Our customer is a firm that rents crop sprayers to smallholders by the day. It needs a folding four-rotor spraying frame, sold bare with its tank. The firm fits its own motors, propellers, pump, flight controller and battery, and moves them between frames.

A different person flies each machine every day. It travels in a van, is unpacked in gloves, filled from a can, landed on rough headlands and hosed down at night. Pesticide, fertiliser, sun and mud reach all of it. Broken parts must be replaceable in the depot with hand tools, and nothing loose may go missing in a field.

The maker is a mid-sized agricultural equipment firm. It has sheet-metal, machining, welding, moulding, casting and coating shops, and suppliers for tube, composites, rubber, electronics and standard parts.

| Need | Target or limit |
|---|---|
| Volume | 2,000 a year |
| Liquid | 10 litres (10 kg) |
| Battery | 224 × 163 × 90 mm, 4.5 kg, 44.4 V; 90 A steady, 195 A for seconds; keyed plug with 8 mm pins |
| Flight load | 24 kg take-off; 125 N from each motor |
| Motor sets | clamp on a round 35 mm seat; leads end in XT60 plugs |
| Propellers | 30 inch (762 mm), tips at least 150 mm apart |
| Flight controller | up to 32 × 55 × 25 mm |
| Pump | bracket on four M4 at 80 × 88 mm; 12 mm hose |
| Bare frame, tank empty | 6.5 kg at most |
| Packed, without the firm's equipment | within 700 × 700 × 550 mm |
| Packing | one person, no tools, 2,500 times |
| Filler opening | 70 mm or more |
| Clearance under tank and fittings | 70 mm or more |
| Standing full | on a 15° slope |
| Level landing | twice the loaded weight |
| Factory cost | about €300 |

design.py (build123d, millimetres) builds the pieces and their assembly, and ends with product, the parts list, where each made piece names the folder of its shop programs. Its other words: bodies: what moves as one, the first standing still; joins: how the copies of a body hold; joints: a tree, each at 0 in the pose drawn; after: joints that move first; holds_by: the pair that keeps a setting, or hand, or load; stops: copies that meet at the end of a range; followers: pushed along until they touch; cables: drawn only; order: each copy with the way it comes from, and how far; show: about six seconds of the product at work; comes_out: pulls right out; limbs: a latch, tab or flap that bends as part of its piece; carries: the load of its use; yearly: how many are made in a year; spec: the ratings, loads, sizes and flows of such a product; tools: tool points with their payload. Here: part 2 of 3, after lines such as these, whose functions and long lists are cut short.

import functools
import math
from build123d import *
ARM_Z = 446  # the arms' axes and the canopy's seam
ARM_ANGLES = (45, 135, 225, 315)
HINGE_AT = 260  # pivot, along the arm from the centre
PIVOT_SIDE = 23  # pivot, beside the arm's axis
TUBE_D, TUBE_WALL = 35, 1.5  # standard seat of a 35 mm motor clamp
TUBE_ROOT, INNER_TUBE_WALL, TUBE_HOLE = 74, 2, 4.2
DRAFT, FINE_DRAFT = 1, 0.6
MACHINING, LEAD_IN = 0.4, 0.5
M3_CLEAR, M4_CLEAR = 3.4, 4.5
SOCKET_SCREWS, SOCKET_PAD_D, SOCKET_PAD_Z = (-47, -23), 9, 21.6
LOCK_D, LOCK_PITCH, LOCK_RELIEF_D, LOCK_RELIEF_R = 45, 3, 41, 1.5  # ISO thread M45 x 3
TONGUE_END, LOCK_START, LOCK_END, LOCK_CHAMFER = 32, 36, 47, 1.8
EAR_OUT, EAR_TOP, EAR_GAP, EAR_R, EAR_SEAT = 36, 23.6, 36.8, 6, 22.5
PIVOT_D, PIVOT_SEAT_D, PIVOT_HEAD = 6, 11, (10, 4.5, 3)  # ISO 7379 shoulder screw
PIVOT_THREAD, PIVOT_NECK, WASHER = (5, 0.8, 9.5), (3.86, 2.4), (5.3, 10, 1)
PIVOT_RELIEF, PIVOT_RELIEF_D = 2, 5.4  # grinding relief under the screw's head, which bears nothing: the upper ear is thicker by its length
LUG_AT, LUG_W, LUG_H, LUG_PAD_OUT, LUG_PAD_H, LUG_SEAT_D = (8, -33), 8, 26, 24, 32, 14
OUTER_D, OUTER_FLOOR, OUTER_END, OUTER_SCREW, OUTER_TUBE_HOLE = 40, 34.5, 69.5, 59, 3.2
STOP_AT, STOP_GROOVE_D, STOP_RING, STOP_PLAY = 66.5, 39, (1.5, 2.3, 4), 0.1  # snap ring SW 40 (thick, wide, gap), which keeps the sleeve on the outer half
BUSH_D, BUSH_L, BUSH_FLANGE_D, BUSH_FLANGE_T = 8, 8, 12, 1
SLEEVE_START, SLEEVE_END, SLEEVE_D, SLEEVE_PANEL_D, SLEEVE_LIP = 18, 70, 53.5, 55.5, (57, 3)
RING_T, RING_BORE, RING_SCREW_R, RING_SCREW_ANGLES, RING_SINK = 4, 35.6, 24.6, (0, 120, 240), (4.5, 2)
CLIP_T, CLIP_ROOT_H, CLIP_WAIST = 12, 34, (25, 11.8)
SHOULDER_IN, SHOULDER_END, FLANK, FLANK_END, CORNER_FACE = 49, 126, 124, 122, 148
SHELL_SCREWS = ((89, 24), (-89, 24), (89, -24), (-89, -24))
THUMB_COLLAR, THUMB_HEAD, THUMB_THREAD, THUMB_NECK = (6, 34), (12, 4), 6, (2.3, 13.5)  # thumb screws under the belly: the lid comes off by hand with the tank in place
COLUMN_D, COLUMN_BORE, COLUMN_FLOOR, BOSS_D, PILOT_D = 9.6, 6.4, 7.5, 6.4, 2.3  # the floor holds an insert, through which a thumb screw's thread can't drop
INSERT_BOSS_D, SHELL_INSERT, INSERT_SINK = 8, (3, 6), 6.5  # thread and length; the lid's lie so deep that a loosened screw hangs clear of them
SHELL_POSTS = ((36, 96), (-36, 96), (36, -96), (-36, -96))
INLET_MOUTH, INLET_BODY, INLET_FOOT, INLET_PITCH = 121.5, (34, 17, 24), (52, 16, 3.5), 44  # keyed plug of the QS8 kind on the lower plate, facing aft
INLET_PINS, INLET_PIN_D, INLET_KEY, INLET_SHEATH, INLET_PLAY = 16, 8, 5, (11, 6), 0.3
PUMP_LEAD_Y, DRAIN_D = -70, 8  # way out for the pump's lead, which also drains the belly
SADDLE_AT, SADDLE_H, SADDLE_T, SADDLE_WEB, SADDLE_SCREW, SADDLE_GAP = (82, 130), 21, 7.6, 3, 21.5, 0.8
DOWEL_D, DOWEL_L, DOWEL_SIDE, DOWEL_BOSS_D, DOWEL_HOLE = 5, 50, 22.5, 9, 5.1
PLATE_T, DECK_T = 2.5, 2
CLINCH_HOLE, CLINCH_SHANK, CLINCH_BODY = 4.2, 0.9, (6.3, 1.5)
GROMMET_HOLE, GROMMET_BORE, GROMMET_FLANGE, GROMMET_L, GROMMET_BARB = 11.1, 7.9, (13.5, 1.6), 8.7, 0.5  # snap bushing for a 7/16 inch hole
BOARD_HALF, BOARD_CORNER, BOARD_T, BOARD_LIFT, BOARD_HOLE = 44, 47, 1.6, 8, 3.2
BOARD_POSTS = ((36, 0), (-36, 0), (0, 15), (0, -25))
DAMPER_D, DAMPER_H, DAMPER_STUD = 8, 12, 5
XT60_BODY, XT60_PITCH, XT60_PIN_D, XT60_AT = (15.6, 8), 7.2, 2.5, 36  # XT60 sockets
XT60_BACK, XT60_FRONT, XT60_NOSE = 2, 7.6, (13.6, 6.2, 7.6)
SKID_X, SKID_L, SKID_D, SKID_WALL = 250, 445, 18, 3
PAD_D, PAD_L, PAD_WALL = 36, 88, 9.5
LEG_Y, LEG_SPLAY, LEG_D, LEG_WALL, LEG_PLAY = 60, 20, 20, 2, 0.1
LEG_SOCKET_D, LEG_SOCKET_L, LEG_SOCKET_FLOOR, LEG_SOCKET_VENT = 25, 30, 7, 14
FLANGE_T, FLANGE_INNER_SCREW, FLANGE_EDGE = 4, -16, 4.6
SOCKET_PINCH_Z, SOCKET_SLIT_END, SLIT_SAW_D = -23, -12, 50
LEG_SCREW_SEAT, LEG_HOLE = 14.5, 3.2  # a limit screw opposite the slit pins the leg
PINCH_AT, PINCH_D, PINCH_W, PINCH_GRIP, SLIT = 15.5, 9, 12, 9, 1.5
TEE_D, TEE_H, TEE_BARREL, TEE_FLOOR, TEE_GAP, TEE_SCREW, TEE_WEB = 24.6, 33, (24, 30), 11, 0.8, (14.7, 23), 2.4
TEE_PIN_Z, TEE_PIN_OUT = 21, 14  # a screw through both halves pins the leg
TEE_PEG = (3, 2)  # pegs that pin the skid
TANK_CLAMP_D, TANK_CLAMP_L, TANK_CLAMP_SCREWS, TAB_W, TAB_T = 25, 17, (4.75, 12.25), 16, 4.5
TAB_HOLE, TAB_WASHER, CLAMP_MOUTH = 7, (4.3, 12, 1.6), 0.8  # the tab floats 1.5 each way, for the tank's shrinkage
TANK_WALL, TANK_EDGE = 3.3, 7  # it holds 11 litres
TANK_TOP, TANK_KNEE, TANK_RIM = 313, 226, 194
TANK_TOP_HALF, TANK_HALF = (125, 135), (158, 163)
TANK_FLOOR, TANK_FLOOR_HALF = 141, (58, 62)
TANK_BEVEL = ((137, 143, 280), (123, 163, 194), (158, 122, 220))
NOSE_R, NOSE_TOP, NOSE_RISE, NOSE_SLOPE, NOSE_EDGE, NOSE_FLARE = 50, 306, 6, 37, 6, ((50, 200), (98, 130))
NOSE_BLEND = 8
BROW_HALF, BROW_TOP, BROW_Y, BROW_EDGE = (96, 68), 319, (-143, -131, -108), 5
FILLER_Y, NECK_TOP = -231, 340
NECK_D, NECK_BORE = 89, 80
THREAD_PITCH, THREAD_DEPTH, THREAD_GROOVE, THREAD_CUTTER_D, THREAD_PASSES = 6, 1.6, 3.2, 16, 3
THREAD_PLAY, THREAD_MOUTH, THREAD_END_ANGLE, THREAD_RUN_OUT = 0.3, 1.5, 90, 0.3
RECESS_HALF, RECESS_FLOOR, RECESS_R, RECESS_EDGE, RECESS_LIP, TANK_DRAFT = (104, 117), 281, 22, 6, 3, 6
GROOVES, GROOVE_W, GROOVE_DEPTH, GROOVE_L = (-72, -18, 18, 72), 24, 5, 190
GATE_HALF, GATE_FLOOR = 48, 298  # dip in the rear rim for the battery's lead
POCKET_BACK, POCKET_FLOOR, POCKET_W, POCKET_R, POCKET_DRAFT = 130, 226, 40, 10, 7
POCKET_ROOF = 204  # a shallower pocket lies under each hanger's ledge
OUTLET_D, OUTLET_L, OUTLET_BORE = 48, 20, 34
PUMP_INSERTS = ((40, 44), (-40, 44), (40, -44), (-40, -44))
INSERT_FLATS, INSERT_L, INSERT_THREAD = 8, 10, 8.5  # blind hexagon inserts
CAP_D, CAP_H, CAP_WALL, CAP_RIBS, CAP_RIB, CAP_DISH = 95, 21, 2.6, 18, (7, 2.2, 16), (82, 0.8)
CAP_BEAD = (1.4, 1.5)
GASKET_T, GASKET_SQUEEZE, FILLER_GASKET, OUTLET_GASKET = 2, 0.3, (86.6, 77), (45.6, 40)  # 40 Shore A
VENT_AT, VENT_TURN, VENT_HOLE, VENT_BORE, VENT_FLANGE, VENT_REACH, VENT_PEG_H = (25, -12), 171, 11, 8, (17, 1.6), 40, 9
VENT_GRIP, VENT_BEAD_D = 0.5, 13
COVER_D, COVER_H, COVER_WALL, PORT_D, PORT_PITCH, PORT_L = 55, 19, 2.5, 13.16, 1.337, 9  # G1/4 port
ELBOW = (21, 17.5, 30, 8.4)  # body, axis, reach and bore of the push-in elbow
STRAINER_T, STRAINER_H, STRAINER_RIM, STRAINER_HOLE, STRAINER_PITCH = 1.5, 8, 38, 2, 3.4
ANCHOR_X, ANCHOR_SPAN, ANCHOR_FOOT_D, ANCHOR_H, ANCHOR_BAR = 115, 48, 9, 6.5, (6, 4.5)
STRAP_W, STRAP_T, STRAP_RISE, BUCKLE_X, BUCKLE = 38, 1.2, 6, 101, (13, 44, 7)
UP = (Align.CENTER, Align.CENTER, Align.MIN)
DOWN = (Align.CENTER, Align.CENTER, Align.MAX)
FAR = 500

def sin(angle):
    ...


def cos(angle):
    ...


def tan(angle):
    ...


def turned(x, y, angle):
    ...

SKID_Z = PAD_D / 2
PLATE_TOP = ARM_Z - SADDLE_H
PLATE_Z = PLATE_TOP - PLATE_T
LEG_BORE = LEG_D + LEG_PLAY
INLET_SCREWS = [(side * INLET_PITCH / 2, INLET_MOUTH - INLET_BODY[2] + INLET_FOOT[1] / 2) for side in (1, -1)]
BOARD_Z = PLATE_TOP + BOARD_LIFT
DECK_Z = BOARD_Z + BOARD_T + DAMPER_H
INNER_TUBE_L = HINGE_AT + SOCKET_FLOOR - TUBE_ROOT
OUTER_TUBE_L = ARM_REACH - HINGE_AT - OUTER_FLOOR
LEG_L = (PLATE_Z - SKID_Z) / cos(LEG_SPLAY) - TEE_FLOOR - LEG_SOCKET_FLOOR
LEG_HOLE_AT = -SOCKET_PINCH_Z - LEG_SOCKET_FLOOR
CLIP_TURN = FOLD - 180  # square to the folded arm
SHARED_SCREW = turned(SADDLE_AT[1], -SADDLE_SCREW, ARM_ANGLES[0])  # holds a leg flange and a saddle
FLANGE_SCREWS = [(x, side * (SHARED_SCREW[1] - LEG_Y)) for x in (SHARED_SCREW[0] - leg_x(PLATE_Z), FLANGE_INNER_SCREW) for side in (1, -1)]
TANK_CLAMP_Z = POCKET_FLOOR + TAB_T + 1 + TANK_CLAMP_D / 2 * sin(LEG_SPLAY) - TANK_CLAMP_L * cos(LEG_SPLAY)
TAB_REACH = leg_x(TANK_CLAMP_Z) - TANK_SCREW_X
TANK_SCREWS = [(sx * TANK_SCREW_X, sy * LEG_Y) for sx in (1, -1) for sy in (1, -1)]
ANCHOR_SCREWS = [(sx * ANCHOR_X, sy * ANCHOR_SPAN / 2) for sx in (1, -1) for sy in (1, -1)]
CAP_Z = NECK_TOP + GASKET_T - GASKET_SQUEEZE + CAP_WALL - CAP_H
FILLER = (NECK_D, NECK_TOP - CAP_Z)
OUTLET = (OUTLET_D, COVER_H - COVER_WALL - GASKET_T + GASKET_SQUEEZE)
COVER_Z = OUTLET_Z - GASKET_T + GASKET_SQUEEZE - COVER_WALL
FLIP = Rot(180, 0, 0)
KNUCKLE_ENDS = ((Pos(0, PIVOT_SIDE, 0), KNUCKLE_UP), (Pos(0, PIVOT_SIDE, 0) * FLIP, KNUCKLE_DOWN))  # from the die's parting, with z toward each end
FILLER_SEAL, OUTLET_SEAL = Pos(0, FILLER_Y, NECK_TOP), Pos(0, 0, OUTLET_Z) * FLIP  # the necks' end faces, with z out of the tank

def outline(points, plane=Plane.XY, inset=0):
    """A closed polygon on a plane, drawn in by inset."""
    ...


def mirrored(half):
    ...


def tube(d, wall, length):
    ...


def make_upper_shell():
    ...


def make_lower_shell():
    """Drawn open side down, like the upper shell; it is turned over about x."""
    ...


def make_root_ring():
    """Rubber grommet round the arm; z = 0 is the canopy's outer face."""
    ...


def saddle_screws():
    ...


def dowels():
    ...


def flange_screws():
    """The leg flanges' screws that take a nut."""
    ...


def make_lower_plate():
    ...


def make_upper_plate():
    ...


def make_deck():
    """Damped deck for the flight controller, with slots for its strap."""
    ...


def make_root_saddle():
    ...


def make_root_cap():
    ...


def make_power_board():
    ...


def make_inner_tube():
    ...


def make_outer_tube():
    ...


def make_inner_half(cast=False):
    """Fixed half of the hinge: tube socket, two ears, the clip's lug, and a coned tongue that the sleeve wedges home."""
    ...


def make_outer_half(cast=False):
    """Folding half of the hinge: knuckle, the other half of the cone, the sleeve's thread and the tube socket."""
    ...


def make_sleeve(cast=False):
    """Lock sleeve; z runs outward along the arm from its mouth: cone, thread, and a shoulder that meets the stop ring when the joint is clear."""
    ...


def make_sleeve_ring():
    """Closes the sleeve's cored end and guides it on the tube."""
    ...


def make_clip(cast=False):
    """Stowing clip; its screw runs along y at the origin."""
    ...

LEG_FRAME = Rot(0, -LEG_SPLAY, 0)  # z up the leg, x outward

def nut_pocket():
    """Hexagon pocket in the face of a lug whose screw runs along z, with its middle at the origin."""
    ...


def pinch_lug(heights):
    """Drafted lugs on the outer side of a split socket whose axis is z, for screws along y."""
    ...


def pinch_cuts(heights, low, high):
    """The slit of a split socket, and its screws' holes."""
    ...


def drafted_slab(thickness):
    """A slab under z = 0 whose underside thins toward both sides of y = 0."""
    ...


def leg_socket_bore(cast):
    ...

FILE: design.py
def make_leg_socket(cast=False):
    """The leg runs down z; the flange leans by the splay, and its upper face passes through the origin."""
    level = Rot(0, LEG_SPLAY, 0)
    (outer, side), inner, nose = FLANGE_SCREWS[0], FLANGE_INNER_SCREW, LEG_SOCKET_D / 2 + 3
    with BuildPart() as flange:
        with BuildSketch() as plan:
            Polygon((inner - FLANGE_EDGE - 1, 0), (inner - FLANGE_EDGE, -side - FLANGE_EDGE), (outer + FLANGE_EDGE, -side - FLANGE_EDGE), (nose, -6), (nose + 0.2, 0), (nose, 6),
                    (outer + FLANGE_EDGE, side + FLANGE_EDGE), (inner - FLANGE_EDGE, side + FLANGE_EDGE), align=None)
            fillet([v for v in plan.vertices() if abs(v.Y) > side], FLANGE_EDGE - 0.6)
            if not cast:
                with Locations(*FLANGE_SCREWS):
                    Circle(M3_CLEAR / 2, mode=Mode.SUBTRACT)
        extrude(amount=-2 * FLANGE_T)
        extrude(drafted_slab(FLANGE_T), 2 * LEG_D, both=True, mode=Mode.INTERSECT)
    with BuildPart() as socket:
        with Locations((0, 0, -LEG_SOCKET_L)):
            Cylinder(LEG_SOCKET_D / 2, LEG_SOCKET_L + LEG_SOCKET_FLOOR, align=UP)
        split(bisect_by=Plane(level).offset(-FLANGE_T / 2), keep=Keep.BOTTOM)
        add([pinch_lug([SOCKET_PINCH_Z]), level * flange.part])
        with Locations(Pos(0, 0, SOCKET_PINCH_Z) * Rot(0, -90, 0)):
            Cone(PINCH_D / 2 + 0.5, PINCH_D / 2, LEG_SCREW_SEAT, align=UP)
            if not cast:
                Cylinder(3 / 2, LEG_SOCKET_D, align=UP, mode=Mode.SUBTRACT)  # M3
        revolve(outline(leg_socket_bore(cast), Plane.XZ), Axis.Z, mode=Mode.SUBTRACT)
        if not cast:
            with Locations(Pos(PINCH_AT, 0, SOCKET_SLIT_END - SLIT_SAW_D / 2) * Rot(90, 0, 0)):
                Cylinder(SLIT_SAW_D / 2, SLIT, mode=Mode.SUBTRACT)
            with Locations(Pos(PINCH_AT, 0, SOCKET_PINCH_Z) * Rot(90, 0, 0)):
                Cylinder(M3_CLEAR / 2, 3 * PINCH_W, mode=Mode.SUBTRACT)
    return socket.part


def make_leg():
    """The tee's screw goes through its foot, at x = 0, and the socket's limit screw into its head."""
    with BuildPart() as leg:
        add(tube(LEG_D, LEG_WALL, LEG_L))
        chamfer(leg.edges().filter_by(GeomType.CIRCLE).group_by(SortBy.RADIUS)[-1], LEAD_IN)
        with Locations((TEE_PIN_Z - TEE_FLOOR, 0), (LEG_L - LEG_HOLE_AT, 0)):
            Cylinder(LEG_HOLE / 2, 2 * LEG_D, mode=Mode.SUBTRACT)
    return leg.part


def tee_bores():
    """The leg's and the skid's seats in a tee. The floor under the leg has draft."""
    with BuildPart() as bores:
        Cylinder(LEG_D / 2, 2 * TEE_H, align=UP)
        split(bisect_by=Plane((LEG_D / 2, 0, TEE_FLOOR), z_dir=(-sin(DRAFT), 0, cos(DRAFT))), keep=Keep.TOP)
        with Locations(Rot(90, 0, 0)):
            Cylinder(SKID_D / 2, 3 * TEE_BARREL[1])
    return bores.part


def make_tee():
    """One of a tee's two like halves, which three screws draw onto the leg and the skid. The skid runs along y through the origin, and the leg stands on z."""
    (barrel_d, barrel_l), (screw_y, screw_z), (peg_d, peg_l) = TEE_BARREL, TEE_SCREW, TEE_PEG
    seam, screws = Plane.YZ.offset(TEE_GAP / 2), [Pos(0, side * screw_y, screw_z) * Rot(0, 90, 0) for side in (1, -1)]
    with BuildPart() as tee:
        Cylinder(TEE_D / 2, TEE_H, align=UP)
        with Locations(Rot(90, 0, 0)):
            Cylinder(barrel_d / 2, barrel_l)
        extrude(outline(mirrored([(barrel_l / 2, -barrel_d), (barrel_l / 2, TEE_H)]), seam), barrel_d, taper=DRAFT, mode=Mode.INTERSECT)
        extrude(outline(mirrored([(barrel_l / 2 - 1, barrel_d / 2 - 2), (screw_y + 1, screw_z), (TEE_D / 2 - 0.5, TEE_H - 1)]), seam), TEE_WEB, taper=DRAFT)
        with BuildSketch(seam):
            with Locations((0, screw_z)):
                SlotCenterToCenter(2 * screw_y, PINCH_D)
        extrude(amount=(PINCH_W - TEE_GAP) / 2, taper=2 * DRAFT)
        with Locations(Pos(TEE_GAP, 0, TEE_PIN_Z) * Rot(0, 90, 0)):
            Cone(PINCH_D / 2 + TEE_PIN_OUT * tan(2 * DRAFT), PINCH_D / 2, TEE_PIN_OUT - TEE_GAP, align=UP)
        add(tee_bores(), mode=Mode.SUBTRACT)
        with Locations(*screws):
            Cylinder(M3_CLEAR / 2, 2 * PINCH_W, mode=Mode.SUBTRACT)
            add(nut_pocket(), mode=Mode.SUBTRACT)
        with Locations(Pos((TEE_D - PINCH_GRIP) / 2, 0, TEE_PIN_Z) * Rot(0, 90, 0)):
            Cylinder(LEG_HOLE / 2, PINCH_W, align=UP, mode=Mode.SUBTRACT)
            add(nut_pocket(), mode=Mode.SUBTRACT)
        with Locations(Pos(SKID_D / 2 + 0.5, 0, 0) * Rot(0, -90, 0)):
            Cylinder(peg_d / 2, peg_l + 0.5, align=UP)
    return tee.part


def make_skid():
    with BuildPart() as skid:
        add(tube(SKID_D, SKID_WALL, SKID_L))
        with Locations(*[(SKID_L / 2 + side * LEG_Y, 0) for side in (1, -1)]):
            Cylinder(LEG_HOLE / 2, 2 * SKID_D, mode=Mode.SUBTRACT)
    return skid.part


def make_pad():
    return tube(PAD_D, PAD_WALL, PAD_L)


def tab_seat():
    """Underside of the tank clamp's tab at its screw, in the clamp's own frame."""
    return Rot(0, LEG_SPLAY, 0) * Pos(-TAB_REACH, 0, POCKET_FLOOR - TANK_CLAMP_Z)


def tank_clamp_bore(cast):
    """The leg comes from below, where the lead-in is cast."""
    seat = LEG_BORE / 2
    wall = [(seat - 0.8, CLAMP_MOUTH + 0.8), (seat - 0.3, TANK_CLAMP_L)] if cast else [(seat, CLAMP_MOUTH), (seat, TANK_CLAMP_L - LEAD_IN), (seat + LEAD_IN, TANK_CLAMP_L)]
    return [(0, 0), (seat + CLAMP_MOUTH, 0), *wall, (0, TANK_CLAMP_L)]


def make_tank_clamp(cast=False):
    """Split collar on the leg, which runs along z; the tab at its top lies level on the tank's ledge."""
    with BuildPart() as tab:
        with BuildSketch():
            Circle(TAB_W / 2)
            Polygon((0, TAB_W / 2), (0, -TAB_W / 2), (TAB_REACH - 9, -TAB_W / 2 - 1), (TAB_REACH - 9, TAB_W / 2 + 1), align=None)
        extrude(amount=TAB_T)
        lean = TAB_W * tan(FINE_DRAFT)
        extrude(outline([(0, 0), (TAB_W, lean), (TAB_W, TAB_T - lean), (0, TAB_T), (-TAB_W, TAB_T - lean), (-TAB_W, lean)], Plane.YZ), 2 * TAB_REACH, both=True, mode=Mode.INTERSECT)
        if not cast:
            Cylinder(TAB_HOLE / 2, 3 * TAB_T, mode=Mode.SUBTRACT)
    with BuildPart() as clamp:
        Cylinder(TANK_CLAMP_D / 2, TANK_CLAMP_L, align=UP)
        add([pinch_lug(TANK_CLAMP_SCREWS), tab_seat() * tab.part])
        revolve(outline(tank_clamp_bore(cast), Plane.XZ), Axis.Z, mode=Mode.SUBTRACT)
        if not cast:
            add(pinch_cuts(TANK_CLAMP_SCREWS, 0, TANK_CLAMP_L), mode=Mode.SUBTRACT)
    return clamp.part


# ================================================================ tank
def tank_hull(inset):
    across = [(TANK_FLOOR_HALF[0], TANK_FLOOR), (TANK_HALF[0], TANK_RIM), (TANK_HALF[0] - 1, TANK_KNEE), (TANK_TOP_HALF[0], TANK_TOP)]
    along = [(TANK_FLOOR_HALF[1], TANK_FLOOR), (TANK_HALF[1], TANK_RIM), (TANK_TOP_HALF[1], TANK_TOP)]
    with BuildPart() as hull:
        extrude(outline(mirrored(across), Plane.XZ, TANK_EDGE), FAR, both=True)
        extrude(outline(mirrored(along), Plane.YZ, TANK_EDGE), FAR, both=True, mode=Mode.INTERSECT)
        for sx in (1, -1):
            for sy in (1, -1):
                a, b, c = [Vector(sx * x, sy * y, z) for x, y, z in TANK_BEVEL]
                split(bisect_by=Plane(a, z_dir=(c - a).cross(b - a) * sx * sy).offset(-TANK_EDGE), keep=Keep.BOTTOM)
        offset(amount=TANK_EDGE - inset, kind=Kind.ARC)
    return hull.part


def nose_underside():
    return Plane((0, -TANK_HALF[1], TANK_RIM + 3), z_dir=(0, sin(NOSE_SLOPE), cos(NOSE_SLOPE)))


def tank_nose(inset):
    flare = [(x, -y) for x, y in NOSE_FLARE]
    back = -RECESS_HALF[1] + 10
    with BuildPart() as nose:
        with BuildSketch(Plane.XY.offset(NECK_TOP)):
            with BuildLine():
                front = CenterArc((0, FILLER_Y), NOSE_R, -90, 90)
                side = Line(front @ 1, flare[0])
                blend = TangentArc(flare[0], flare[1], tangent=side % 1)
                Polyline(blend @ 1, (flare[1][0], back), (0, back))
                mirror(about=Plane.YZ)
            make_face()
            if inset:
                offset(amount=-inset, kind=Kind.INTERSECTION, mode=Mode.REPLACE)
        extrude(amount=TANK_RIM - 3 + inset - NECK_TOP, dir=(0, 0, 1))
        split(bisect_by=Plane((0, -TANK_TOP_HALF[1], NOSE_TOP), z_dir=(0, sin(NOSE_RISE), cos(NOSE_RISE))).offset(-inset), keep=Keep.BOTTOM)
        split(bisect_by=nose_underside().offset(inset), keep=Keep.TOP)
        top, under = nose.faces().sort_by(Axis.Z)[-1], nose.faces().filter_by(nose_underside())[0]
        fillet([e for e in top.edges() + under.edges() if e.center().Y < flare[1][1] - 2 and e.center().Z > TANK_RIM + 9 + inset], NOSE_EDGE - inset)
    return nose.part


def drafted_pocket(at, size, radius, edge, draft, grow):
    """A pocket that opens upward from its floor at the point given, with rounded corners and floor edges."""
    with BuildPart() as pocket:
        with BuildSketch(Plane.XY.offset(at[2] - grow)):
            with Locations(at[:2]):
                RectangleRounded(size[0] + 2 * grow, size[1] + 2 * grow, radius + grow)
        extrude(amount=TANK_TOP + 15 - at[2] + grow, taper=-draft)
        fillet(pocket.faces().sort_by(Axis.Z)[0].edges(), edge + grow)
    return pocket.part


def under_pockets(grow):
    pocket = drafted_pocket((POCKET_BACK + POCKET_W, 0, POCKET_FLOOR), (2 * POCKET_W, POCKET_W), POCKET_R, 4, POCKET_DRAFT, grow)
    return [Pos(0, y, POCKET_ROOF + POCKET_FLOOR) * Rot(0, 0, 0 if x > 0 else 180) * FLIP * pocket for x, y in TANK_SCREWS]


def insert_seats():
    """Where the brass inserts lie, each with z out of the tank."""
    return [*[Pos(*at, POCKET_FLOOR) for at in TANK_SCREWS], *[Pos(*at, TANK_TOP) for at in ANCHOR_SCREWS], *[Pos(*at, TANK_FLOOR) * Rot(180, 0, 0) for at in PUMP_INSERTS]]


@functools.cache
def tank_body(inset):
    """The tank as a solid; an inset gives the room inside."""
    flare = (TANK_TOP - RECESS_FLOOR) * tan(TANK_DRAFT)
    (wide, narrow), (toe, crest, back), foot = BROW_HALF, BROW_Y, NOSE_TOP - 4 * BROW_EDGE
    with BuildPart() as brow:  # low ridge across the front of the battery recess
        extrude(outline([(crest - 3, foot), (toe, NOSE_TOP - 2), (crest, BROW_TOP), (back, BROW_TOP), (back, foot)], Plane.YZ, BROW_EDGE), FAR, both=True)
        extrude(outline(mirrored([(wide, foot - 1), (wide, NOSE_TOP - 2), (narrow, BROW_TOP + 1)]), Plane.XZ, BROW_EDGE), FAR, both=True, mode=Mode.INTERSECT)
        extrude(outline(mirrored([(narrow - 4, toe - 1), (wide + 1, crest), (wide + 1, back + 1)]), Plane.XY, BROW_EDGE), FAR, mode=Mode.INTERSECT)
        offset(amount=BROW_EDGE - inset, kind=Kind.ARC)
    with BuildPart() as insert_boss:
        with BuildSketch(Plane.XY.offset(1)):
            RegularPolygon(INSERT_FLATS / 2 + inset, 6, major_radius=False, rotation=30)
        extrude(amount=-INSERT_L - inset - 1)
        if inset:
            chamfer(insert_boss.faces().sort_by(Axis.Z)[0].edges(), 0.7 * inset)
    with BuildPart() as body:
        add(tank_hull(inset))
        add(tank_nose(inset))
        fillet(body.edges(Select.NEW), NOSE_BLEND)
        add(brow.part)
        for seal, d, length in ((FILLER_SEAL, NECK_D, NECK_TOP - NOSE_TOP + 10), (OUTLET_SEAL, OUTLET_D, OUTLET_L + 10)):  # the necks, closed and with stock for facing
            with Locations(seal * Pos(0, 0, MACHINING - inset)):
                Cylinder(d / 2 - inset, length, align=DOWN)
            if inset:
                fillet(body.edges(Select.NEW), inset)
        add(drafted_pocket((0, 0, RECESS_FLOOR), [2 * (half - flare) for half in RECESS_HALF], RECESS_R, RECESS_EDGE, TANK_DRAFT, inset), mode=Mode.SUBTRACT)
        if not inset:
            fillet([e for e in body.edges(Select.NEW) if e.center().Z > TANK_TOP - 1], RECESS_LIP)
        with Locations(*[(x, 0, RECESS_FLOOR - GROOVE_DEPTH - inset) for x in GROOVES]):
            w, l, h = GROOVE_W - 2 * GROOVE_DEPTH + 0.83 * inset, GROOVE_L + 0.83 * inset, GROOVE_DEPTH + 1
            Wedge(w, h, l, -h, -h, w + h, l + h, rotation=(90, 0, 0), align=(Align.CENTER, Align.MIN, Align.CENTER), mode=Mode.SUBTRACT)
        extrude(outline(mirrored([(GATE_HALF - 12, GATE_FLOOR), (GATE_HALF + 8, TANK_TOP + 10)]), Plane.XZ.offset(-RECESS_HALF[1] + 15), -inset), 60, dir=(0, 1, 0), mode=Mode.SUBTRACT)
        for x, y in TANK_SCREWS:
            add(drafted_pocket((math.copysign(POCKET_BACK + POCKET_W, x), y, POCKET_FLOOR), (2 * POCKET_W, POCKET_W), POCKET_R, 4, POCKET_DRAFT, inset), mode=Mode.SUBTRACT)
            if not inset:
                fillet(body.edges(Select.NEW), RECESS_LIP)
        add(under_pockets(inset), mode=Mode.SUBTRACT)
        if not inset:
            fillet(body.edges(Select.NEW), RECESS_LIP)
        with Locations(*insert_seats()):
            add(insert_boss.part, mode=Mode.SUBTRACT)
        if inset:  # the melt bridges from the anchors' bosses to both walls of the rim
            bridge = [(RECESS_HALF[0], TANK_TOP), (TANK_TOP_HALF[0], TANK_TOP), (TANK_TOP_HALF[0], TANK_TOP - 2 * inset), (RECESS_HALF[0], TANK_TOP - INSERT_L)]
            for x, y in ANCHOR_SCREWS:
                extrude(outline([(math.copysign(a, x), z) for a, z in bridge], Plane.XZ.offset(-y)), INSERT_FLATS / 2, both=True, mode=Mode.SUBTRACT)
    return body.part


def thread_flare(root, way):
    """How far the cutter, on its helix, widens each flank at the crest. way is 1 on a neck and -1 in a cap."""
    centre, crest = root + way * THREAD_CUTTER_D / 2, root + way * THREAD_DEPTH
    return THREAD_PITCH / math.tau * math.acos((centre ** 2 + crest ** 2 - THREAD_CUTTER_D ** 2 / 4) / (2 * centre * crest))


def thread_end(closure, way):
    """The blind end of a neck's or a cap's groove, from the neck's end face: the radius of its floor, its angle and its height. The cap is drawn tight, flank on flank."""
    d, reach = closure
    root, low = d / 2 - THREAD_DEPTH, THREAD_MOUTH - reach - THREAD_GROOVE / 2
    if way > 0:
        return root, THREAD_END_ANGLE, low
    high, backlash = -THREAD_GROOVE / 2, THREAD_GROOVE - THREAD_PITCH / 2 + 1.3 * thread_flare(root, 1)
    return d / 2 + THREAD_PLAY, THREAD_END_ANGLE + 360 * (high - low - THREAD_PITCH / 2 - backlash) / THREAD_PITCH, high


def thread_groove(closure, way):
    """A right-hand groove, turn by turn from its blind end outward."""
    root, angle, z = thread_end(closure, way)
    flare, half, beyond = thread_flare(root, way), THREAD_GROOVE / 2, root + way * (THREAD_DEPTH + 0.4)
    with BuildPart() as turn:
        with BuildLine():
            Helix(THREAD_PITCH, THREAD_PITCH, root)
        with BuildSketch(Plane.XZ):
            Polygon(*[(root, -half - 0.35 * flare), (beyond, -half - 1.2 * flare), (beyond, half + 1.2 * flare), (root, half + 0.35 * flare)][::way], align=None)
        sweep(is_frenet=True)
    with BuildPart() as run_out:
        with Locations((root + way * (THREAD_CUTTER_D / 2 + 0.02), 0)):
            Cylinder(THREAD_CUTTER_D / 2, THREAD_GROOVE + 2 * THREAD_RUN_OUT)
    end = Pos(0, 0, z) * Rot(0, 0, angle)
    return [*[end * Pos(0, 0, k * THREAD_PITCH) * turn.part for k in (range(THREAD_PASSES) if way > 0 else range(-THREAD_PASSES, 0))], end * run_out.part]


def make_tank():
    with BuildPart() as tank:
        add(tank_body(0))
        add(tank_body(TANK_WALL), mode=Mode.SUBTRACT)
        for seal, closure, bore in ((FILLER_SEAL, FILLER, NECK_BORE), (OUTLET_SEAL, OUTLET, OUTLET_BORE)):
            root, rim = closure[0] / 2 - THREAD_DEPTH + 0.02, closure[0] / 2 + 1
            with BuildPart(mode=Mode.PRIVATE) as mouth:  # the opening, the sealing face, and a plain lead before the thread
                revolve(outline([(0, -2 * TANK_WALL), (bore / 2, -2 * TANK_WALL), (bore / 2, 0), (root, 0), (root, -THREAD_GROOVE), (rim, -THREAD_GROOVE), (rim, 1), (0, 1)], Plane.XZ), Axis.Z)
            for cut in (*thread_groove(closure, 1), mouth.part):
                add(seal * cut, mode=Mode.SUBTRACT)
    return tank.part


def cap_bore(closure):
    """A cap's bore as moulded, from the neck's end face: a wide mouth, the thread's crest with its draft, and the gasket's floor."""
    d, reach = closure
    crest, floor, mouth = d / 2 - THREAD_DEPTH + THREAD_PLAY, GASKET_T - GASKET_SQUEEZE, d / 2 + THREAD_PLAY + 0.1
    with BuildPart() as bore:
        revolve(outline([(0, -reach), (mouth + LEAD_IN, -reach), (mouth, THREAD_MOUTH - reach), (crest + reach * tan(FINE_DRAFT), THREAD_MOUTH - reach), (crest, floor), (0, floor)], Plane.XZ), Axis.Z)
    return bore.part


def make_filler_cap(cast=False):
    rib_w, rib_t, rib_h = CAP_RIB
    dish_d, dish = CAP_DISH
    with BuildPart() as rib:
        with BuildSketch(Plane.YZ.offset(CAP_D / 2 - 2)) as arch:
            Trapezoid(rib_w + 0.6, 2 * rib_h, 90 - DRAFT)
            fillet(arch.vertices().group_by(Axis.Y)[-1], rib_w / 2 - 0.6)
        extrude(amount=2 + rib_t, taper=15)
        split(bisect_by=Plane.XY, keep=Keep.TOP)
        Cone(CAP_D / 2 + rib_t, CAP_D / 2 + rib_t - 1, CAP_H, align=UP, mode=Mode.INTERSECT)
    with BuildPart() as cap:
        Cone(CAP_D / 2, CAP_D / 2 - CAP_H * tan(DRAFT), CAP_H, align=UP)
        fillet(cap.edges().sort_by(Axis.Z)[-1], 3)
        with PolarLocations(0, CAP_RIBS):
            add(rib.part)
        Cylinder(CAP_D / 2 + CAP_BEAD[0], CAP_BEAD[1], align=UP)
        with Locations((0, 0, CAP_H)):
            Cone(dish_d / 2 - dish, dish_d / 2, dish, align=DOWN, mode=Mode.SUBTRACT)
        for cut in [cap_bore(FILLER), *([] if cast else thread_groove(FILLER, -1))]:
            add(Pos(0, 0, FILLER[1]) * cut, mode=Mode.SUBTRACT)
        with Locations(VENT_AT):
            Cylinder(VENT_HOLE / 2, 3 * CAP_H, mode=Mode.SUBTRACT)
    return cap.part


def make_vent_plug():
    """A bush in the cap's vent, with a stopper on a tether; it lies open, as it does for spraying."""
    flange_d, flange_t = VENT_FLANGE
    with BuildPart() as plug:
        with BuildSketch():
            with Locations((0, 0), (VENT_REACH, 0)):
                Circle(flange_d / 2)
        extrude(amount=flange_t)
        with BuildSketch():
            with Locations(((VENT_REACH + flange_d * 0.7) / 2, 0)):
                SlotOverall(VENT_REACH + flange_d * 0.7 + 4, 4)
        extrude(amount=flange_t - 0.6)
        Cylinder((VENT_HOLE + VENT_GRIP) / 2, CAP_WALL - CAP_DISH[1], align=DOWN)
        with Locations((0, 0, CAP_DISH[1] - CAP_WALL)):  # bead under the cap
            Cone(VENT_HOLE / 2 - 0.3, VENT_BEAD_D / 2, 2, align=DOWN)
        Cylinder(VENT_BORE / 2, 20, mode=Mode.SUBTRACT)
        with Locations((VENT_REACH, 0, flange_t)):
            Cone(VENT_BORE / 2 + 0.9, VENT_BORE / 2 + 0.1, VENT_PEG_H, align=UP)
            Cone(VENT_BORE / 2 - 1.6, VENT_BORE / 2 - 1.2, VENT_PEG_H, align=UP, mode=Mode.SUBTRACT)
    return plug.part


def gasket(outer, inner):
    with BuildPart() as part:
        with BuildSketch():
            Circle(outer / 2)
            Circle(inner / 2, mode=Mode.SUBTRACT)
        extrude(amount=GASKET_T)
    return part.part


def make_filler_gasket():
    return gasket(*FILLER_GASKET)


def make_outlet_gasket():
    return gasket(*OUTLET_GASKET)


def make_strainer():
    """A hat that stands in the outlet, its brim between the neck and the cover."""
    crown = OUTLET_BORE / 2 - 0.5
    reach = int(crown / STRAINER_PITCH)
    holes = [(i * STRAINER_PITCH, j * STRAINER_PITCH, STRAINER_H) for i in range(-reach, reach + 1) for j in range(-reach, reach + 1)]
    with BuildPart() as strainer:
        Cylinder(STRAINER_RIM / 2, STRAINER_T, align=UP)
        Cone(crown, crown - 0.3, STRAINER_H, align=UP)
        chamfer(strainer.edges().sort_by(Axis.Z)[-1], LEAD_IN)
        Cone(crown - STRAINER_T, crown - STRAINER_T - 0.3, STRAINER_H - STRAINER_T, align=UP, mode=Mode.SUBTRACT)
        with Locations(*[at for at in holes if math.hypot(*at[:2]) < crown - STRAINER_T - STRAINER_HOLE]):
            Cylinder(STRAINER_HOLE / 2, STRAINER_T, align=DOWN, mode=Mode.SUBTRACT)
    return strainer.part


def make_outlet_cover(cast=False):
    with BuildPart() as cover:
        Cone(COVER_D / 2 - COVER_H * tan(DRAFT), COVER_D / 2, COVER_H, align=UP)
        with PolarLocations(COVER_D / 2 - 1.2, 12):
            Cone(1.9, 2.2, COVER_H, align=UP)
        Cone(PORT_D / 2 + 3, PORT_D / 2 + 3.3, PORT_L - COVER_WALL, align=DOWN)
        for cut in [cap_bore(OUTLET), *([] if cast else thread_groove(OUTLET, -1))]:
            add(Pos(0, 0, COVER_H - OUTLET[1]) * FLIP * cut, mode=Mode.SUBTRACT)
        with Locations((0, 0, COVER_WALL)):
            if cast:
                Cone(PORT_D / 2 - 1.1, PORT_D / 2 - 0.95, PORT_L, align=DOWN, mode=Mode.SUBTRACT)
            else:
                Cylinder(PORT_D / 2, PORT_L, align=DOWN, mode=Mode.SUBTRACT)
    return cover.part

def make_strap_anchor():
    bar_w, bar_t = ANCHOR_BAR
    with BuildPart() as anchor:
        with Locations(*[(0, side * ANCHOR_SPAN / 2, ANCHOR_H - bar_t / 2) for side in (1, -1)]):
            Cone(ANCHOR_FOOT_D / 2 - 0.15, ANCHOR_FOOT_D / 2, ANCHOR_H - bar_t / 2, align=DOWN)
            Cone(ANCHOR_FOOT_D / 2, ANCHOR_FOOT_D / 2 - 0.06, bar_t / 2, align=UP)
        with BuildSketch(Plane.XZ):
            with Locations((0, ANCHOR_H - bar_t / 2)):
                SlotOverall(bar_w, bar_t)
        extrude(amount=ANCHOR_SPAN / 2, both=True)
        with GridLocations(1, ANCHOR_SPAN, 1, 2):
            Cylinder(M4_CLEAR / 2, 3 * ANCHOR_H, mode=Mode.SUBTRACT)
    return anchor.part


# ================================================================ bought parts
def socket_screw(d, length, head_d, head_h, key, button=False):
    with BuildPart() as screw:
        Cylinder(d / 2, length, align=DOWN)
        chamfer(screw.edges().sort_by(Axis.Z)[0], 0.12 * d)
        with BuildSketch(Plane.XZ):
            with BuildLine():
                rim, top = (head_d / 2, 0.15 * head_h if button else 0.9 * head_h), (0.62 * key if button else 0.45 * head_d, head_h)
                Polyline(top, (0, head_h), (0, 0), (head_d / 2, 0), rim)
                RadiusArc(top, rim, 0.6 * head_d)
            make_face()
        revolve(axis=Axis.Z)
        with BuildSketch(Plane.XY.offset(head_h)):
            RegularPolygon(key / 2, 6, major_radius=False)
        extrude(amount=-0.55 * head_h, mode=Mode.SUBTRACT)
    return screw.part


def make_button_screw(d, length):
    return socket_screw(d, length, 1.9 * d, 0.55 * d, 0.5 * d + 0.5, button=True)  # ISO 7380


def make_cap_screw(d, length):
    return socket_screw(d, length, 1.5 * d + 1, d, 0.5 * d + 1)  # ISO 4762


def make_tapping_screw(d, length):
    with BuildPart() as screw:
        revolve(outline([(0, -length), (0.1 * d, -length), (d / 2, 0.8 * d - length), (d / 2, 0),
                         (0.95 * d, 0), (0.95 * d, 0.48 * d), (0.62 * d, 0.83 * d), (0, 0.83 * d)], Plane.XZ), Axis.Z)
        with Locations(Pos(0, 0, 0.83 * d), Pos(0, 0, 0.83 * d) * Rot(0, 0, 90)):
            Box(d, 0.22 * d, 0.45 * d, align=DOWN, mode=Mode.SUBTRACT)
    return screw.part


def make_set_screw():
    with BuildPart() as screw:
        Cylinder(3 / 2, 4, align=DOWN)
        chamfer(screw.edges().sort_by(Axis.Z)[0], 0.36)
        with BuildSketch():
            RegularPolygon(1.5 / 2, 6, major_radius=False)
        extrude(amount=-1.2, mode=Mode.SUBTRACT)
    return screw.part


def hexagon_nut(d, flats, height, collar=0):
    with BuildPart() as nut:
        with BuildSketch():
            RegularPolygon(flats / 2, 6, major_radius=False)
        extrude(amount=height)
        if collar:
            with Locations((0, 0, height)):
                Cone(0.47 * flats, 0.4 * flats, collar, align=UP)
        Cylinder(d / 2, 4 * height, mode=Mode.SUBTRACT)
    return nut.part


def make_nut():
    return hexagon_nut(3, 5.5, 2.4)


def make_locknut(d):
    return hexagon_nut(d, *{4: (7, 3.2, 1.8), 5: (8, 4.7, 1.5)}[d])  # ISO 10511 for M4, ISO 7040 for M5


def make_washer(bore, d, thickness):
    with BuildPart() as washer:
        Cylinder(d / 2, thickness, align=UP)
        Cylinder(bore / 2, thickness, align=UP, mode=Mode.SUBTRACT)
    return washer.part


def make_dowel():
    with BuildPart() as dowel:
        Cylinder(DOWEL_D / 2, DOWEL_L, align=UP)
        chamfer(dowel.edges().filter_by(GeomType.CIRCLE), LEAD_IN)
    return dowel.part


def make_clinch_nut():
    with BuildPart() as nut:
        Cylinder(CLINCH_BODY[0] / 2, CLINCH_BODY[1], align=UP)
        Cylinder(CLINCH_HOLE / 2, CLINCH_SHANK, align=DOWN)
        Cylinder(3 / 2, 4 * CLINCH_BODY[1], mode=Mode.SUBTRACT)
    return nut.part


def make_thumb_screw():
    """z = 0 is the end of its long collar."""
    (collar_d, collar_l), (head_d, head_h), (neck_d, neck_l) = THUMB_COLLAR, THUMB_HEAD, THUMB_NECK
    with BuildPart() as screw:
        with Locations((0, 0, -neck_l)):
            Cylinder(3 / 2, THUMB_THREAD, align=DOWN)
        chamfer(screw.edges().sort_by(Axis.Z)[0], 0.36)
        Cylinder(neck_d / 2, neck_l, align=DOWN)
        Cylinder(collar_d / 2, collar_l, align=UP)
        with Locations((0, 0, collar_l)):
            Cylinder(head_d / 2, head_h, align=UP)
        chamfer(screw.edges().filter_by(GeomType.CIRCLE).group_by(SortBy.RADIUS)[-1], LEAD_IN)
    return screw.part


def make_stop_ring():
    thickness, width, gap = STOP_RING
    with BuildPart() as ring:
        with BuildSketch():
            Circle(STOP_GROOVE_D / 2 + width)
            Circle(STOP_GROOVE_D / 2, mode=Mode.SUBTRACT)
            Rectangle(STOP_GROOVE_D, gap, align=(Align.MIN, Align.CENTER), mode=Mode.SUBTRACT)
        extrude(amount=thickness)
    return ring.part


def make_grommet():
    """Nylon snap bushing in the lower plate, whose upper face is z = 0. Its two fingers spring out under the plate."""
    (flange_d, flange_t), body, grip = GROMMET_FLANGE, GROMMET_HOLE / 2 - 0.05, -PLATE_T - 0.2
    with BuildPart() as fingers:
        with Locations((0, 0, grip)):
            Cone(body - 0.1, GROMMET_HOLE / 2 + GROMMET_BARB, 4, align=DOWN)
        Box(4, FAR, FAR, mode=Mode.INTERSECT)
    with BuildPart() as grommet:
        Cylinder(flange_d / 2, flange_t, align=UP)
        Cylinder(body, GROMMET_L, align=DOWN)
        add(fingers.part)
        Cylinder(GROMMET_BORE / 2, FAR, mode=Mode.SUBTRACT)
        fillet(grommet.faces().sort_by(Axis.Z)[-1].edges(), flange_t / 2)
    return grommet.part


def make_standoff():
    with BuildPart() as standoff:
        Cylinder(0.59 * 5.5, BOARD_LIFT, align=UP)
        chamfer(standoff.edges().filter_by(GeomType.CIRCLE), 0.08 * 5.5)
        with BuildSketch():
            RegularPolygon(5.5 / 2, 6, major_radius=False, rotation=30)
        extrude(amount=BOARD_LIFT, mode=Mode.INTERSECT)
        Cylinder(3 / 2, BOARD_LIFT, align=UP, mode=Mode.SUBTRACT)
    return standoff.part


def make_pivot_screw():
    """Shoulder screw; z = 0 is under its head."""
    with BuildPart() as screw:
        add(socket_screw(PIVOT_D - 0.04, 2 * EAR_SEAT, *PIVOT_HEAD))
        Cylinder(PIVOT_D / 2, PIVOT_RELIEF, align=DOWN, mode=Mode.SUBTRACT)
        Cylinder(PIVOT_RELIEF_D / 2, PIVOT_RELIEF, align=DOWN)
        with Locations((0, 0, -2 * EAR_SEAT)):
            Cylinder(PIVOT_NECK[0] / 2, PIVOT_NECK[1], align=DOWN)
            with Locations((0, 0, -PIVOT_NECK[1])):
                Cylinder(PIVOT_THREAD[0] / 2, PIVOT_THREAD[2] - PIVOT_NECK[1], align=DOWN)
        chamfer(screw.edges().sort_by(Axis.Z)[0], 0.45)
    return screw.part


def make_pivot_bush():
    with BuildPart() as bush:
        Cylinder(BUSH_D / 2, BUSH_L - BUSH_FLANGE_T, align=DOWN)
        chamfer(bush.edges().sort_by(Axis.Z)[0], LEAD_IN)
        Cylinder(BUSH_FLANGE_D / 2, BUSH_FLANGE_T, align=UP)
        Cylinder(PIVOT_D / 2, 3 * BUSH_L, mode=Mode.SUBTRACT)
    return bush.part


def make_insert(d, length):
    with BuildPart() as insert:
        Cylinder((d + 1) / 2, length, align=DOWN)
        Cylinder(d / 2, length, align=DOWN, mode=Mode.SUBTRACT)
    return insert.part


def make_tank_insert():
    with BuildPart() as insert:
        with BuildSketch():
            RegularPolygon(INSERT_FLATS / 2, 6, major_radius=False, rotation=30)
        extrude(amount=-INSERT_L)
        Cylinder(4 / 2, INSERT_THREAD, align=DOWN, mode=Mode.SUBTRACT)
    return insert.part


def make_damper():
    with BuildPart() as damper:
        Cylinder(DAMPER_D / 2, DAMPER_H, align=UP)
        Cylinder(3 / 2, DAMPER_STUD, align=DOWN)
        with Locations((0, 0, DAMPER_H)):
            Cylinder(3 / 2, DAMPER_STUD, align=DOWN, mode=Mode.SUBTRACT)
    return damper.part


def keyed_prism(size, start, length):
    """The keyed section of an XT connector, along x. Its cut corners are on the minus pole's side, at -y."""
    w, h = size[0] / 2, size[1] / 2
    with BuildPart() as prism:
        extrude(outline([(w, -h), (h / 2 - w, -h), (-w, -h / 2), (-w, h / 2), (h / 2 - w, h), (w, h)], Plane.YZ.offset(start)), length)
    return prism.part


def make_board_socket():
    with BuildPart() as socket:
        add([keyed_prism(XT60_BODY, -XT60_BACK, XT60_BACK + XT60_FRONT), keyed_prism(XT60_NOSE, XT60_FRONT, XT60_NOSE[2])])
        with GridLocations(1, XT60_PITCH, 1, 2):
            Cylinder(XT60_PIN_D / 2, XT60_BODY[1] / 2 + BOARD_T + 1.5, align=DOWN)
    return socket.part


def make_battery_inlet():
    """Its foot stands on z = 0, and its mouth lies at y = 0. Two cut corners on the minus side key it, and sheaths cover its solder cups."""
    (w, h, length), (foot_w, foot_l, foot_t) = INLET_BODY, INLET_FOOT
    low, high = foot_t, foot_t + h
    section = [(w / 2, low), (w / 2, high), (INLET_KEY - w / 2, high), (-w / 2, high - INLET_KEY), (-w / 2, low + INLET_KEY), (INLET_KEY - w / 2, low)]
    with BuildPart() as inlet:
        extrude(outline(section, Plane.XZ), length)
        extrude(outline(section, Plane.XZ, 1.2), length - 8, mode=Mode.SUBTRACT)
        with Locations((0, foot_l / 2 - length)):
            Box(foot_w, foot_l, foot_t, align=UP)
            with GridLocations(INLET_PITCH, 1, 2, 1):
                Cylinder(M3_CLEAR / 2, 3 * foot_t, mode=Mode.SUBTRACT)
        with Locations(*[Pos(side * INLET_PINS / 2, -length, low + h / 2) * Rot(90, 0, 0) for side in (1, -1)]):
            Cylinder(INLET_PIN_D / 2, length - 2, align=DOWN)
            Cylinder(INLET_SHEATH[0] / 2, INLET_SHEATH[1], align=UP)
    return inlet.part


def make_outlet_elbow():
    """Push-in elbow for 12 mm hose; its hexagon seats on z = 0."""
    body_d, axis_z, reach, bore = ELBOW
    with BuildPart() as elbow:
        add(hexagon_nut(bore, 16, 5.5))
        Cylinder(PORT_D / 2, 7, align=DOWN)
        with Locations((0, 0, 5.5)):
            Cylinder(body_d / 2 - 1, axis_z - 5.5, align=UP)
        with Locations(Pos(0, 0, axis_z) * Rot(0, 90, 0)):
            with Locations((0, 0, -body_d / 2)):
                Cylinder(body_d / 2, reach + body_d / 2 - 3, align=UP)
            Cylinder(8, reach, align=UP)
            Cylinder(bore / 2, reach, align=UP, mode=Mode.SUBTRACT)
            with Locations((0, 0, reach)):
                Cylinder(12.2 / 2, 23, align=DOWN, mode=Mode.SUBTRACT)
        Cylinder(bore / 2, 2 * axis_z, mode=Mode.SUBTRACT)
    return elbow.part


def make_strap():
    """Hook-and-loop strap, doubled round both anchors and slack without a battery."""
    bar_w, bar_t = ANCHOR_BAR
    z, turn, x = ANCHOR_H - bar_t / 2, bar_t / 2 + STRAP_T / 2, ANCHOR_X + (bar_w - bar_t) / 2
    near = ANCHOR_X - bar_w
    with BuildSketch(Plane.XZ) as loop:
        for radius, mode in ((turn + STRAP_T / 2, Mode.ADD), (turn - STRAP_T / 2, Mode.SUBTRACT)):
            with BuildLine():
                Polyline((-near, z + radius), (-x, z + radius))
                ThreePointArc((-x, z + radius), (-x - radius, z), (-x, z - radius))
                Line((-x, z - radius), (x, z - radius))
                ThreePointArc((x, z - radius), (x + radius, z), (x, z + radius))
                Line((x, z + radius), (BUCKLE_X - BUCKLE[0], z + radius))
                ThreePointArc((BUCKLE_X - BUCKLE[0], z + radius), (-BUCKLE[0], z + radius + STRAP_RISE), (-near, z + radius))
            make_face(mode=mode)
    length, width, high = BUCKLE
    with BuildPart() as buckle:
        with Locations((BUCKLE_X, 0, ANCHOR_H - 1.5)):
            Box(length, width, high, align=UP)
        fillet(buckle.edges().filter_by(Axis.Y).group_by(Axis.Z)[-1], high - 1)
    with BuildPart() as strap:
        extrude(loop.sketch, STRAP_W / 2, both=True)
        add(buckle.part)
    return strap.part


# ================================================================ places
OUTWARD = Rot(0, 90, 0)
ARMS = [Rot(0, 0, angle) * Pos(0, 0, ARM_Z) for angle in ARM_ANGLES]
HINGES = [arm * Pos(HINGE_AT, 0, 0) for arm in ARMS]
CLIPS = [hinge * Pos(*LUG_AT) * Rot(0, 0, CLIP_TURN) * Rot(90, 0, 0) for hinge in HINGES]
SLEEVES = [hinge * OUTWARD * Rot(0, 0, 180) for hinge in HINGES]
BOARD_SOCKETS = [Rot(0, 0, angle) * Pos(XT60_AT, 0, BOARD_Z + BOARD_T + XT60_BODY[1] / 2) for angle in ARM_ANGLES]
SKIDS = [Rot(0, 0, turn) * Pos(SKID_X, 0, SKID_Z) * LEG_FRAME for turn in (0, 180)]
LEGS = [skid * Pos(0, y, 0) for skid in SKIDS for y in (LEG_Y, -LEG_Y)]
LEG_TOP = (PLATE_Z - SKID_Z) / cos(LEG_SPLAY)
CLAMP_UP = (TANK_CLAMP_Z - SKID_Z) / cos(LEG_SPLAY)


def pinch_places(heights, nut=False):
    """Pinch screws have their heads to the front, and their nuts behind."""
    return [leg * Pos(PINCH_AT, 0, z) * Rot((90 if k < 2 else -90) * (-1 if nut else 1), 0, 0) * Pos(0, 0, PINCH_GRIP / 2) for k, leg in enumerate(LEGS) for z in heights]


def tee_places(nut=False):
    """The tees' screws have their heads outside."""
    return [leg * Pos(0, side * TEE_SCREW[0], TEE_SCREW[1]) * Rot(0, -90 if nut else 90, 0) * Pos(0, 0, PINCH_GRIP / 2) for leg in LEGS for side in (1, -1)]


SOCKET_PINCH = [LEG_TOP + SOCKET_PINCH_Z]
CLAMP_PINCH = [CLAMP_UP + z for z in TANK_CLAMP_SCREWS]
PINCHES = [*pinch_places(SOCKET_PINCH), *pinch_places(CLAMP_PINCH)]
SHARED = [at for at in saddle_screws() if abs(abs(at[0]) - SHARED_SCREW[0]) < 1]
CAP = Pos(0, FILLER_Y, CAP_Z)
ELBOW_PLACE = Pos(0, 0, COVER_Z + COVER_WALL - PORT_L) * Rot(0, 0, 90) * FLIP

if __name__ == "__main__":
    inner_tube, outer_tube, inner_half, outer_half = make_inner_tube(), make_outer_tube(), make_inner_half(), make_outer_half()
    sleeve, sleeve_ring, clip, root_ring, stop_ring = make_sleeve(), make_sleeve_ring(), make_clip(), make_root_ring(), make_stop_ring()
    root_saddle, root_cap, anchor = make_root_saddle(), make_root_cap(), make_strap_anchor()
    leg, leg_socket, tee, skid, pad, tank_clamp = make_leg(), make_leg_socket(), make_tee(), make_skid(), make_pad(), make_tank_clamp()
    m3x6, m3x8, m3x10, m3x12, m3x30 = [make_button_screw(3, length) for length in (6, 8, 10, 12, 30)]
    m4x6, m4x12, m4x40 = [make_button_screw(4, length) for length in (6, 12, 40)]
    pinch, tee_screw, tapping, ring_screw = make_cap_screw(3, 12), make_cap_screw(3, 30), make_tapping_screw(2.9, 9.5), make_tapping_screw(2.2, 6.5)
    nut, washer, set_screw, pivot, bush = make_nut(), make_washer(*WASHER), make_set_screw(), make_pivot_screw(), make_pivot_bush()
    clip_nut, pivot_nut = [make_locknut(d) for d in (4, 5)]
    dowel, clinch_nut, thumb_screw, tab_washer = make_dowel(), make_clinch_nut(), make_thumb_screw(), make_washer(*TAB_WASHER)
    tank_insert, shell_insert = make_tank_insert(), make_insert(*SHELL_INSERT)
    standoff, damper, board_socket = make_standoff(), make_damper(), make_board_socket()
    assembly = Compound(children=[
        Pos(0, 0, PLATE_Z) * make_lower_plate(),  # Lower plate-1
        Pos(0, 0, ARM_Z + SADDLE_H) * make_upper_plate(),  # Upper plate-1
        Pos(0, PUMP_LEAD_Y, PLATE_TOP) * make_grommet(),  # Grommet-1
        *[arm * Pos(SADDLE_AT[0], 0, -SADDLE_H) * root_saddle for arm in ARMS],  # Root saddle
        *[arm * Pos(SADDLE_AT[0], 0, SADDLE_H) * FLIP * root_cap for arm in ARMS],  # Root cap
        *[Pos(*at, PLATE_Z) * dowel for at in dowels()],  # Root dowel
        *[Pos(*at, PLATE_Z) * FLIP * m3x8 for at in saddle_screws() if at not in SHARED],  # Saddle screw
        *[Pos(*at, ARM_Z + SADDLE_H + PLATE_T) * m3x30 for at in saddle_screws()],  # Root screw
        Pos(0, 0, ARM_Z) * make_upper_shell(),  # Upper shell-1
        Pos(0, 0, ARM_Z) * FLIP * make_lower_shell(),  # Lower shell-1
        *[Pos(*at, z) * FLIP * shell_insert for z in (ARM_Z + INSERT_SINK, ARM_Z - SHELL_INSERT[1]) for at in SHELL_SCREWS],  # Shell insert
        *[Pos(*at, ARM_Z - COLUMN_FLOOR) * FLIP * thumb_screw for at in SHELL_SCREWS],  # Shell screw
        *[Pos(*at, PLATE_TOP) * tapping for at in SHELL_POSTS],  # Post screw
        *[arm * Pos(CORNER_FACE, 0, 0) * OUTWARD * root_ring for arm in ARMS],  # Root ring
        *[arm * Pos(TUBE_ROOT, 0, 0) * inner_tube for arm in ARMS],  # Inner tube
        *[hinge * inner_half for hinge in HINGES],  # Inner hinge half
        *[hinge * side * Pos(x, 0, SOCKET_PAD_Z) * m4x6 for hinge in HINGES for side in (Pos(), FLIP) for x in SOCKET_SCREWS],  # Socket screw
        *[hinge * outer_half for hinge in HINGES],  # Outer hinge half
        *[hinge * end * Pos(0, 0, high) * bush for hinge in HINGES for end, high in KNUCKLE_ENDS],  # Pivot bush
        *[hinge * Pos(0, PIVOT_SIDE, EAR_SEAT) * pivot for hinge in HINGES],  # Pivot screw
        *[hinge * Pos(0, PIVOT_SIDE, -EAR_SEAT - k * WASHER[2]) * FLIP * washer for hinge in HINGES for k in (0, 1)],  # Pivot washer
        *[hinge * Pos(0, PIVOT_SIDE, -EAR_SEAT - 2 * WASHER[2]) * FLIP * pivot_nut for hinge in HINGES],  # Pivot nut
        *[hinge * Pos(OUTER_FLOOR, 0, 0) * outer_tube for hinge in HINGES],  # Outer tube
        *[hinge * side * Pos(OUTER_SCREW, 0, OUTER_D / 2 - 0.05) * set_screw for hinge in HINGES for side in (Pos(), FLIP)],  # Tube set screw
        *[place * Pos(0, 0, SLEEVE_START) * sleeve for place in SLEEVES],  # Lock sleeve
        *[place * Pos(0, 0, STOP_AT) * stop_ring for place in SLEEVES],  # Stop ring
        *[place * Pos(0, 0, SLEEVE_END) * sleeve_ring for place in SLEEVES],  # Sleeve ring
        *[place * Pos(*turned(RING_SCREW_R, 0, angle), SLEEVE_END + RING_T - RING_SINK[1]) * ring_screw for place in SLEEVES for angle in RING_SCREW_ANGLES],  # Ring screw
        *[place * clip for place in CLIPS],  # Clip
        *[hinge * Pos(*LUG_AT, CLIP_ROOT_H / 2) * m4x40 for hinge in HINGES],  # Clip screw
        *[hinge * Pos(*LUG_AT, -CLIP_ROOT_H / 2) * FLIP * clip_nut for hinge in HINGES],  # Clip nut
        *[place * Pos(0, 0, LEG_TOP) * leg_socket for place in LEGS],  # Leg socket
        *[Pos(*at, PLATE_Z - FLANGE_T) * FLIP * m3x10 for at in flange_screws()],  # Flange screw
        *[Pos(*at, PLATE_Z - FLANGE_T) * FLIP * m3x12 for at in SHARED],  # Long flange screw
        *[Pos(*at, PLATE_TOP) * nut for at in flange_screws()],  # Flange nut
        *[place * Pos(0, 0, TEE_FLOOR) * Rot(0, -90, 0) * leg for place in LEGS],  # Leg
        *[place * Pos(-LEG_SCREW_SEAT, 0, *SOCKET_PINCH) * Rot(0, -90, 0) * m3x6 for place in LEGS],  # Leg screw
        *[place * Pos(0, 0, CLAMP_UP) * tank_clamp for place in LEGS],  # Tank clamp
        *[place * Rot(0, 0, turn) * tee for place in LEGS for turn in (0, 180)],  # Tee
        *[place * pinch for place in PINCHES],  # Pinch screw
        *[place * nut for heights in (SOCKET_PINCH, CLAMP_PINCH) for place in pinch_places(heights, nut=True)],  # Pinch nut
        *[place * OUTWARD * Rot(0, 0, 90) * Pos(-SKID_L / 2, 0, 0) * skid for place in SKIDS],  # Skid
        *[place * pinch for place in tee_places()],  # Skid screw
        *[place * nut for place in tee_places(nut=True)],  # Skid nut
        *[place * Pos(TEE_D / 2, 0, TEE_PIN_Z) * OUTWARD * tee_screw for place in LEGS],  # Tee screw
        *[place * Pos(-TEE_D / 2, 0, TEE_PIN_Z) * Rot(0, -90, 0) * nut for place in LEGS],  # Tee nut
        *[place * Rot(0, 0, 90) * Pos(k * (SKID_L - PAD_L) / 2 - PAD_L / 2, 0, 0) * pad for place in SKIDS for k in (-1, 0, 1)],  # Pad
        make_tank(),  # Tank-1
        *[seat * tank_insert for seat in insert_seats()],  # Tank insert
        *[Pos(*at, POCKET_FLOOR + TAB_T) * tab_washer for at in TANK_SCREWS],  # Tank washer
        *[Pos(*at, POCKET_FLOOR + TAB_T + TAB_WASHER[2]) * m4x12 for at in TANK_SCREWS],  # Tank screw
        *[Pos(side * ANCHOR_X, 0, TANK_TOP) * anchor for side in (1, -1)],  # Strap anchor
        *[Pos(*at, TANK_TOP + ANCHOR_H) * m4x12 for at in ANCHOR_SCREWS],  # Anchor screw
        Pos(0, 0, TANK_TOP) * make_strap(),  # Battery strap-1
        CAP * make_filler_cap(),  # Filler cap-1
        CAP * Pos(0, 0, CAP_H - CAP_WALL - GASKET_T) * make_filler_gasket(),  # Filler gasket-1
        CAP * Pos(*VENT_AT, CAP_H - CAP_DISH[1]) * Rot(0, 0, VENT_TURN) * make_vent_plug(),  # Vent plug-1
        Pos(0, 0, COVER_Z) * make_outlet_cover(),  # Outlet cover-1
        Pos(0, 0, COVER_Z + COVER_WALL) * make_outlet_gasket(),  # Outlet gasket-1
        Pos(0, 0, COVER_Z + COVER_WALL) * make_strainer(),  # Strainer-1
        ELBOW_PLACE * make_outlet_elbow(),  # Outlet elbow-1
        *[Pos(*at, PLATE_TOP) * standoff for at in BOARD_POSTS],  # Standoff
        *[Pos(*at, PLATE_Z) * FLIP * m3x6 for at in BOARD_POSTS],  # Standoff screw
        Pos(0, 0, BOARD_Z) * make_power_board(),  # Power board-1
        *[Pos(*at, BOARD_Z + BOARD_T) * damper for at in BOARD_POSTS],  # Damper
        Pos(0, 0, DECK_Z) * make_deck(),  # Controller deck-1
        *[Pos(*at, DECK_Z + DECK_T) * m3x6 for at in BOARD_POSTS],  # Deck screw
        *[place * board_socket for place in BOARD_SOCKETS],  # Board socket
        Pos(0, INLET_MOUTH, PLATE_TOP) * make_battery_inlet(),  # Battery inlet-1
        *[Pos(*at, PLATE_TOP + INLET_FOOT[2]) * m3x8 for at in INLET_SCREWS],  # Inlet screw
        *[Pos(*at, PLATE_Z) * FLIP * clinch_nut for at in INLET_SCREWS],  # Inlet nut
    ])


# ================================================================ product
def made(name, material, finish, **more):
    return {name: {"folder": name.lower().replace(" ", "_"), "material": material, "finish": finish, **more}}


def carbon_tube(name, d, wall, length):
    """Stock tube, which its supplier cuts to length and cross-drills."""
    grams = CARBON_DENSITY * math.pi * (d - wall) * wall * length / 1000
    return {name: {"bought": f"roll-wrapped carbon-fibre tube {d} x {d - 2 * wall:g}, twill, {length:.1f} long", "material": "carbon fibre and epoxy", "finish": CARBON_LOOK, "grams": round(grams)}}


def thread(male, d, pitch, start, end):
    return {"male": male, "d": d, "pitch": pitch, "from": list(start), "to": list(end)}


def copies(name, *numbers):
    return [f"{name}-{n}" for n in numbers]


def first(name, count):
    return copies(name, *range(1, count + 1))


def share(name, k, each):
    """The copies of a piece that belong to arm, leg or skid k, counted from 1."""
    return copies(name, *range((k - 1) * each + 1, k * each + 1))


def point(place, *at):
    return [round(v, 3) for v in (place * Pos(*at)).position]


def way(place, *along):
    return [round(v, 5) for v in ((place * Pos(*along)).position - place.position).normalized()]


def put(names, along=None, travel=30, **more):
    return {"put": names if isinstance(names, list) else [names], **({"from": along, "travel": travel} if along else {}), **more}


# With carbon tubes (70 GPa) a motor rises 2.6 mm at full thrust, and an arm with a 1 kg motor rings at 35 Hz.
CARBON_DENSITY = 1.55
PLATE_ALLOY = "aluminium 6061-T6"
DECK_SHEET = "phenolic laminate"
CARBON_LOOK, TANK_LOOK, BLACK, COATED, STEEL = "#1b1b1d plastic", "#f1efef plastic", "black plastic", "black paint", "stainless steel"
ABOVE, BELOW = [0, 0, 1], [0, 0, -1]
FOUR = (1, 2, 3, 4)

pieces = {
    **made("Lower plate", PLATE_ALLOY, "black anodised aluminium"), **made("Upper plate", PLATE_ALLOY, "black anodised aluminium"), **made("Controller deck", DECK_SHEET, CARBON_LOOK),
    **carbon_tube("Inner tube", TUBE_D, INNER_TUBE_WALL, INNER_TUBE_L), **carbon_tube("Outer tube", TUBE_D, TUBE_WALL, OUTER_TUBE_L), **carbon_tube("Leg", LEG_D, LEG_WALL, LEG_L),
    **made("Root saddle", "aluminium A380", COATED), **made("Root cap", "aluminium A380", COATED),
    **made("Upper shell", "ASA", "#b8122a plastic"), **made("Lower shell", "ASA", "#b8122a plastic"),
    **made("Root ring", "rubber EPDM", "black rubber"),
    **made("Inner hinge half", "aluminium A380", COATED),
    **made("Outer hinge half", "aluminium A380", COATED, threads=[thread(True, LOCK_D, LOCK_PITCH, (LOCK_END, 0, 0), (LOCK_START, 0, 0))]),
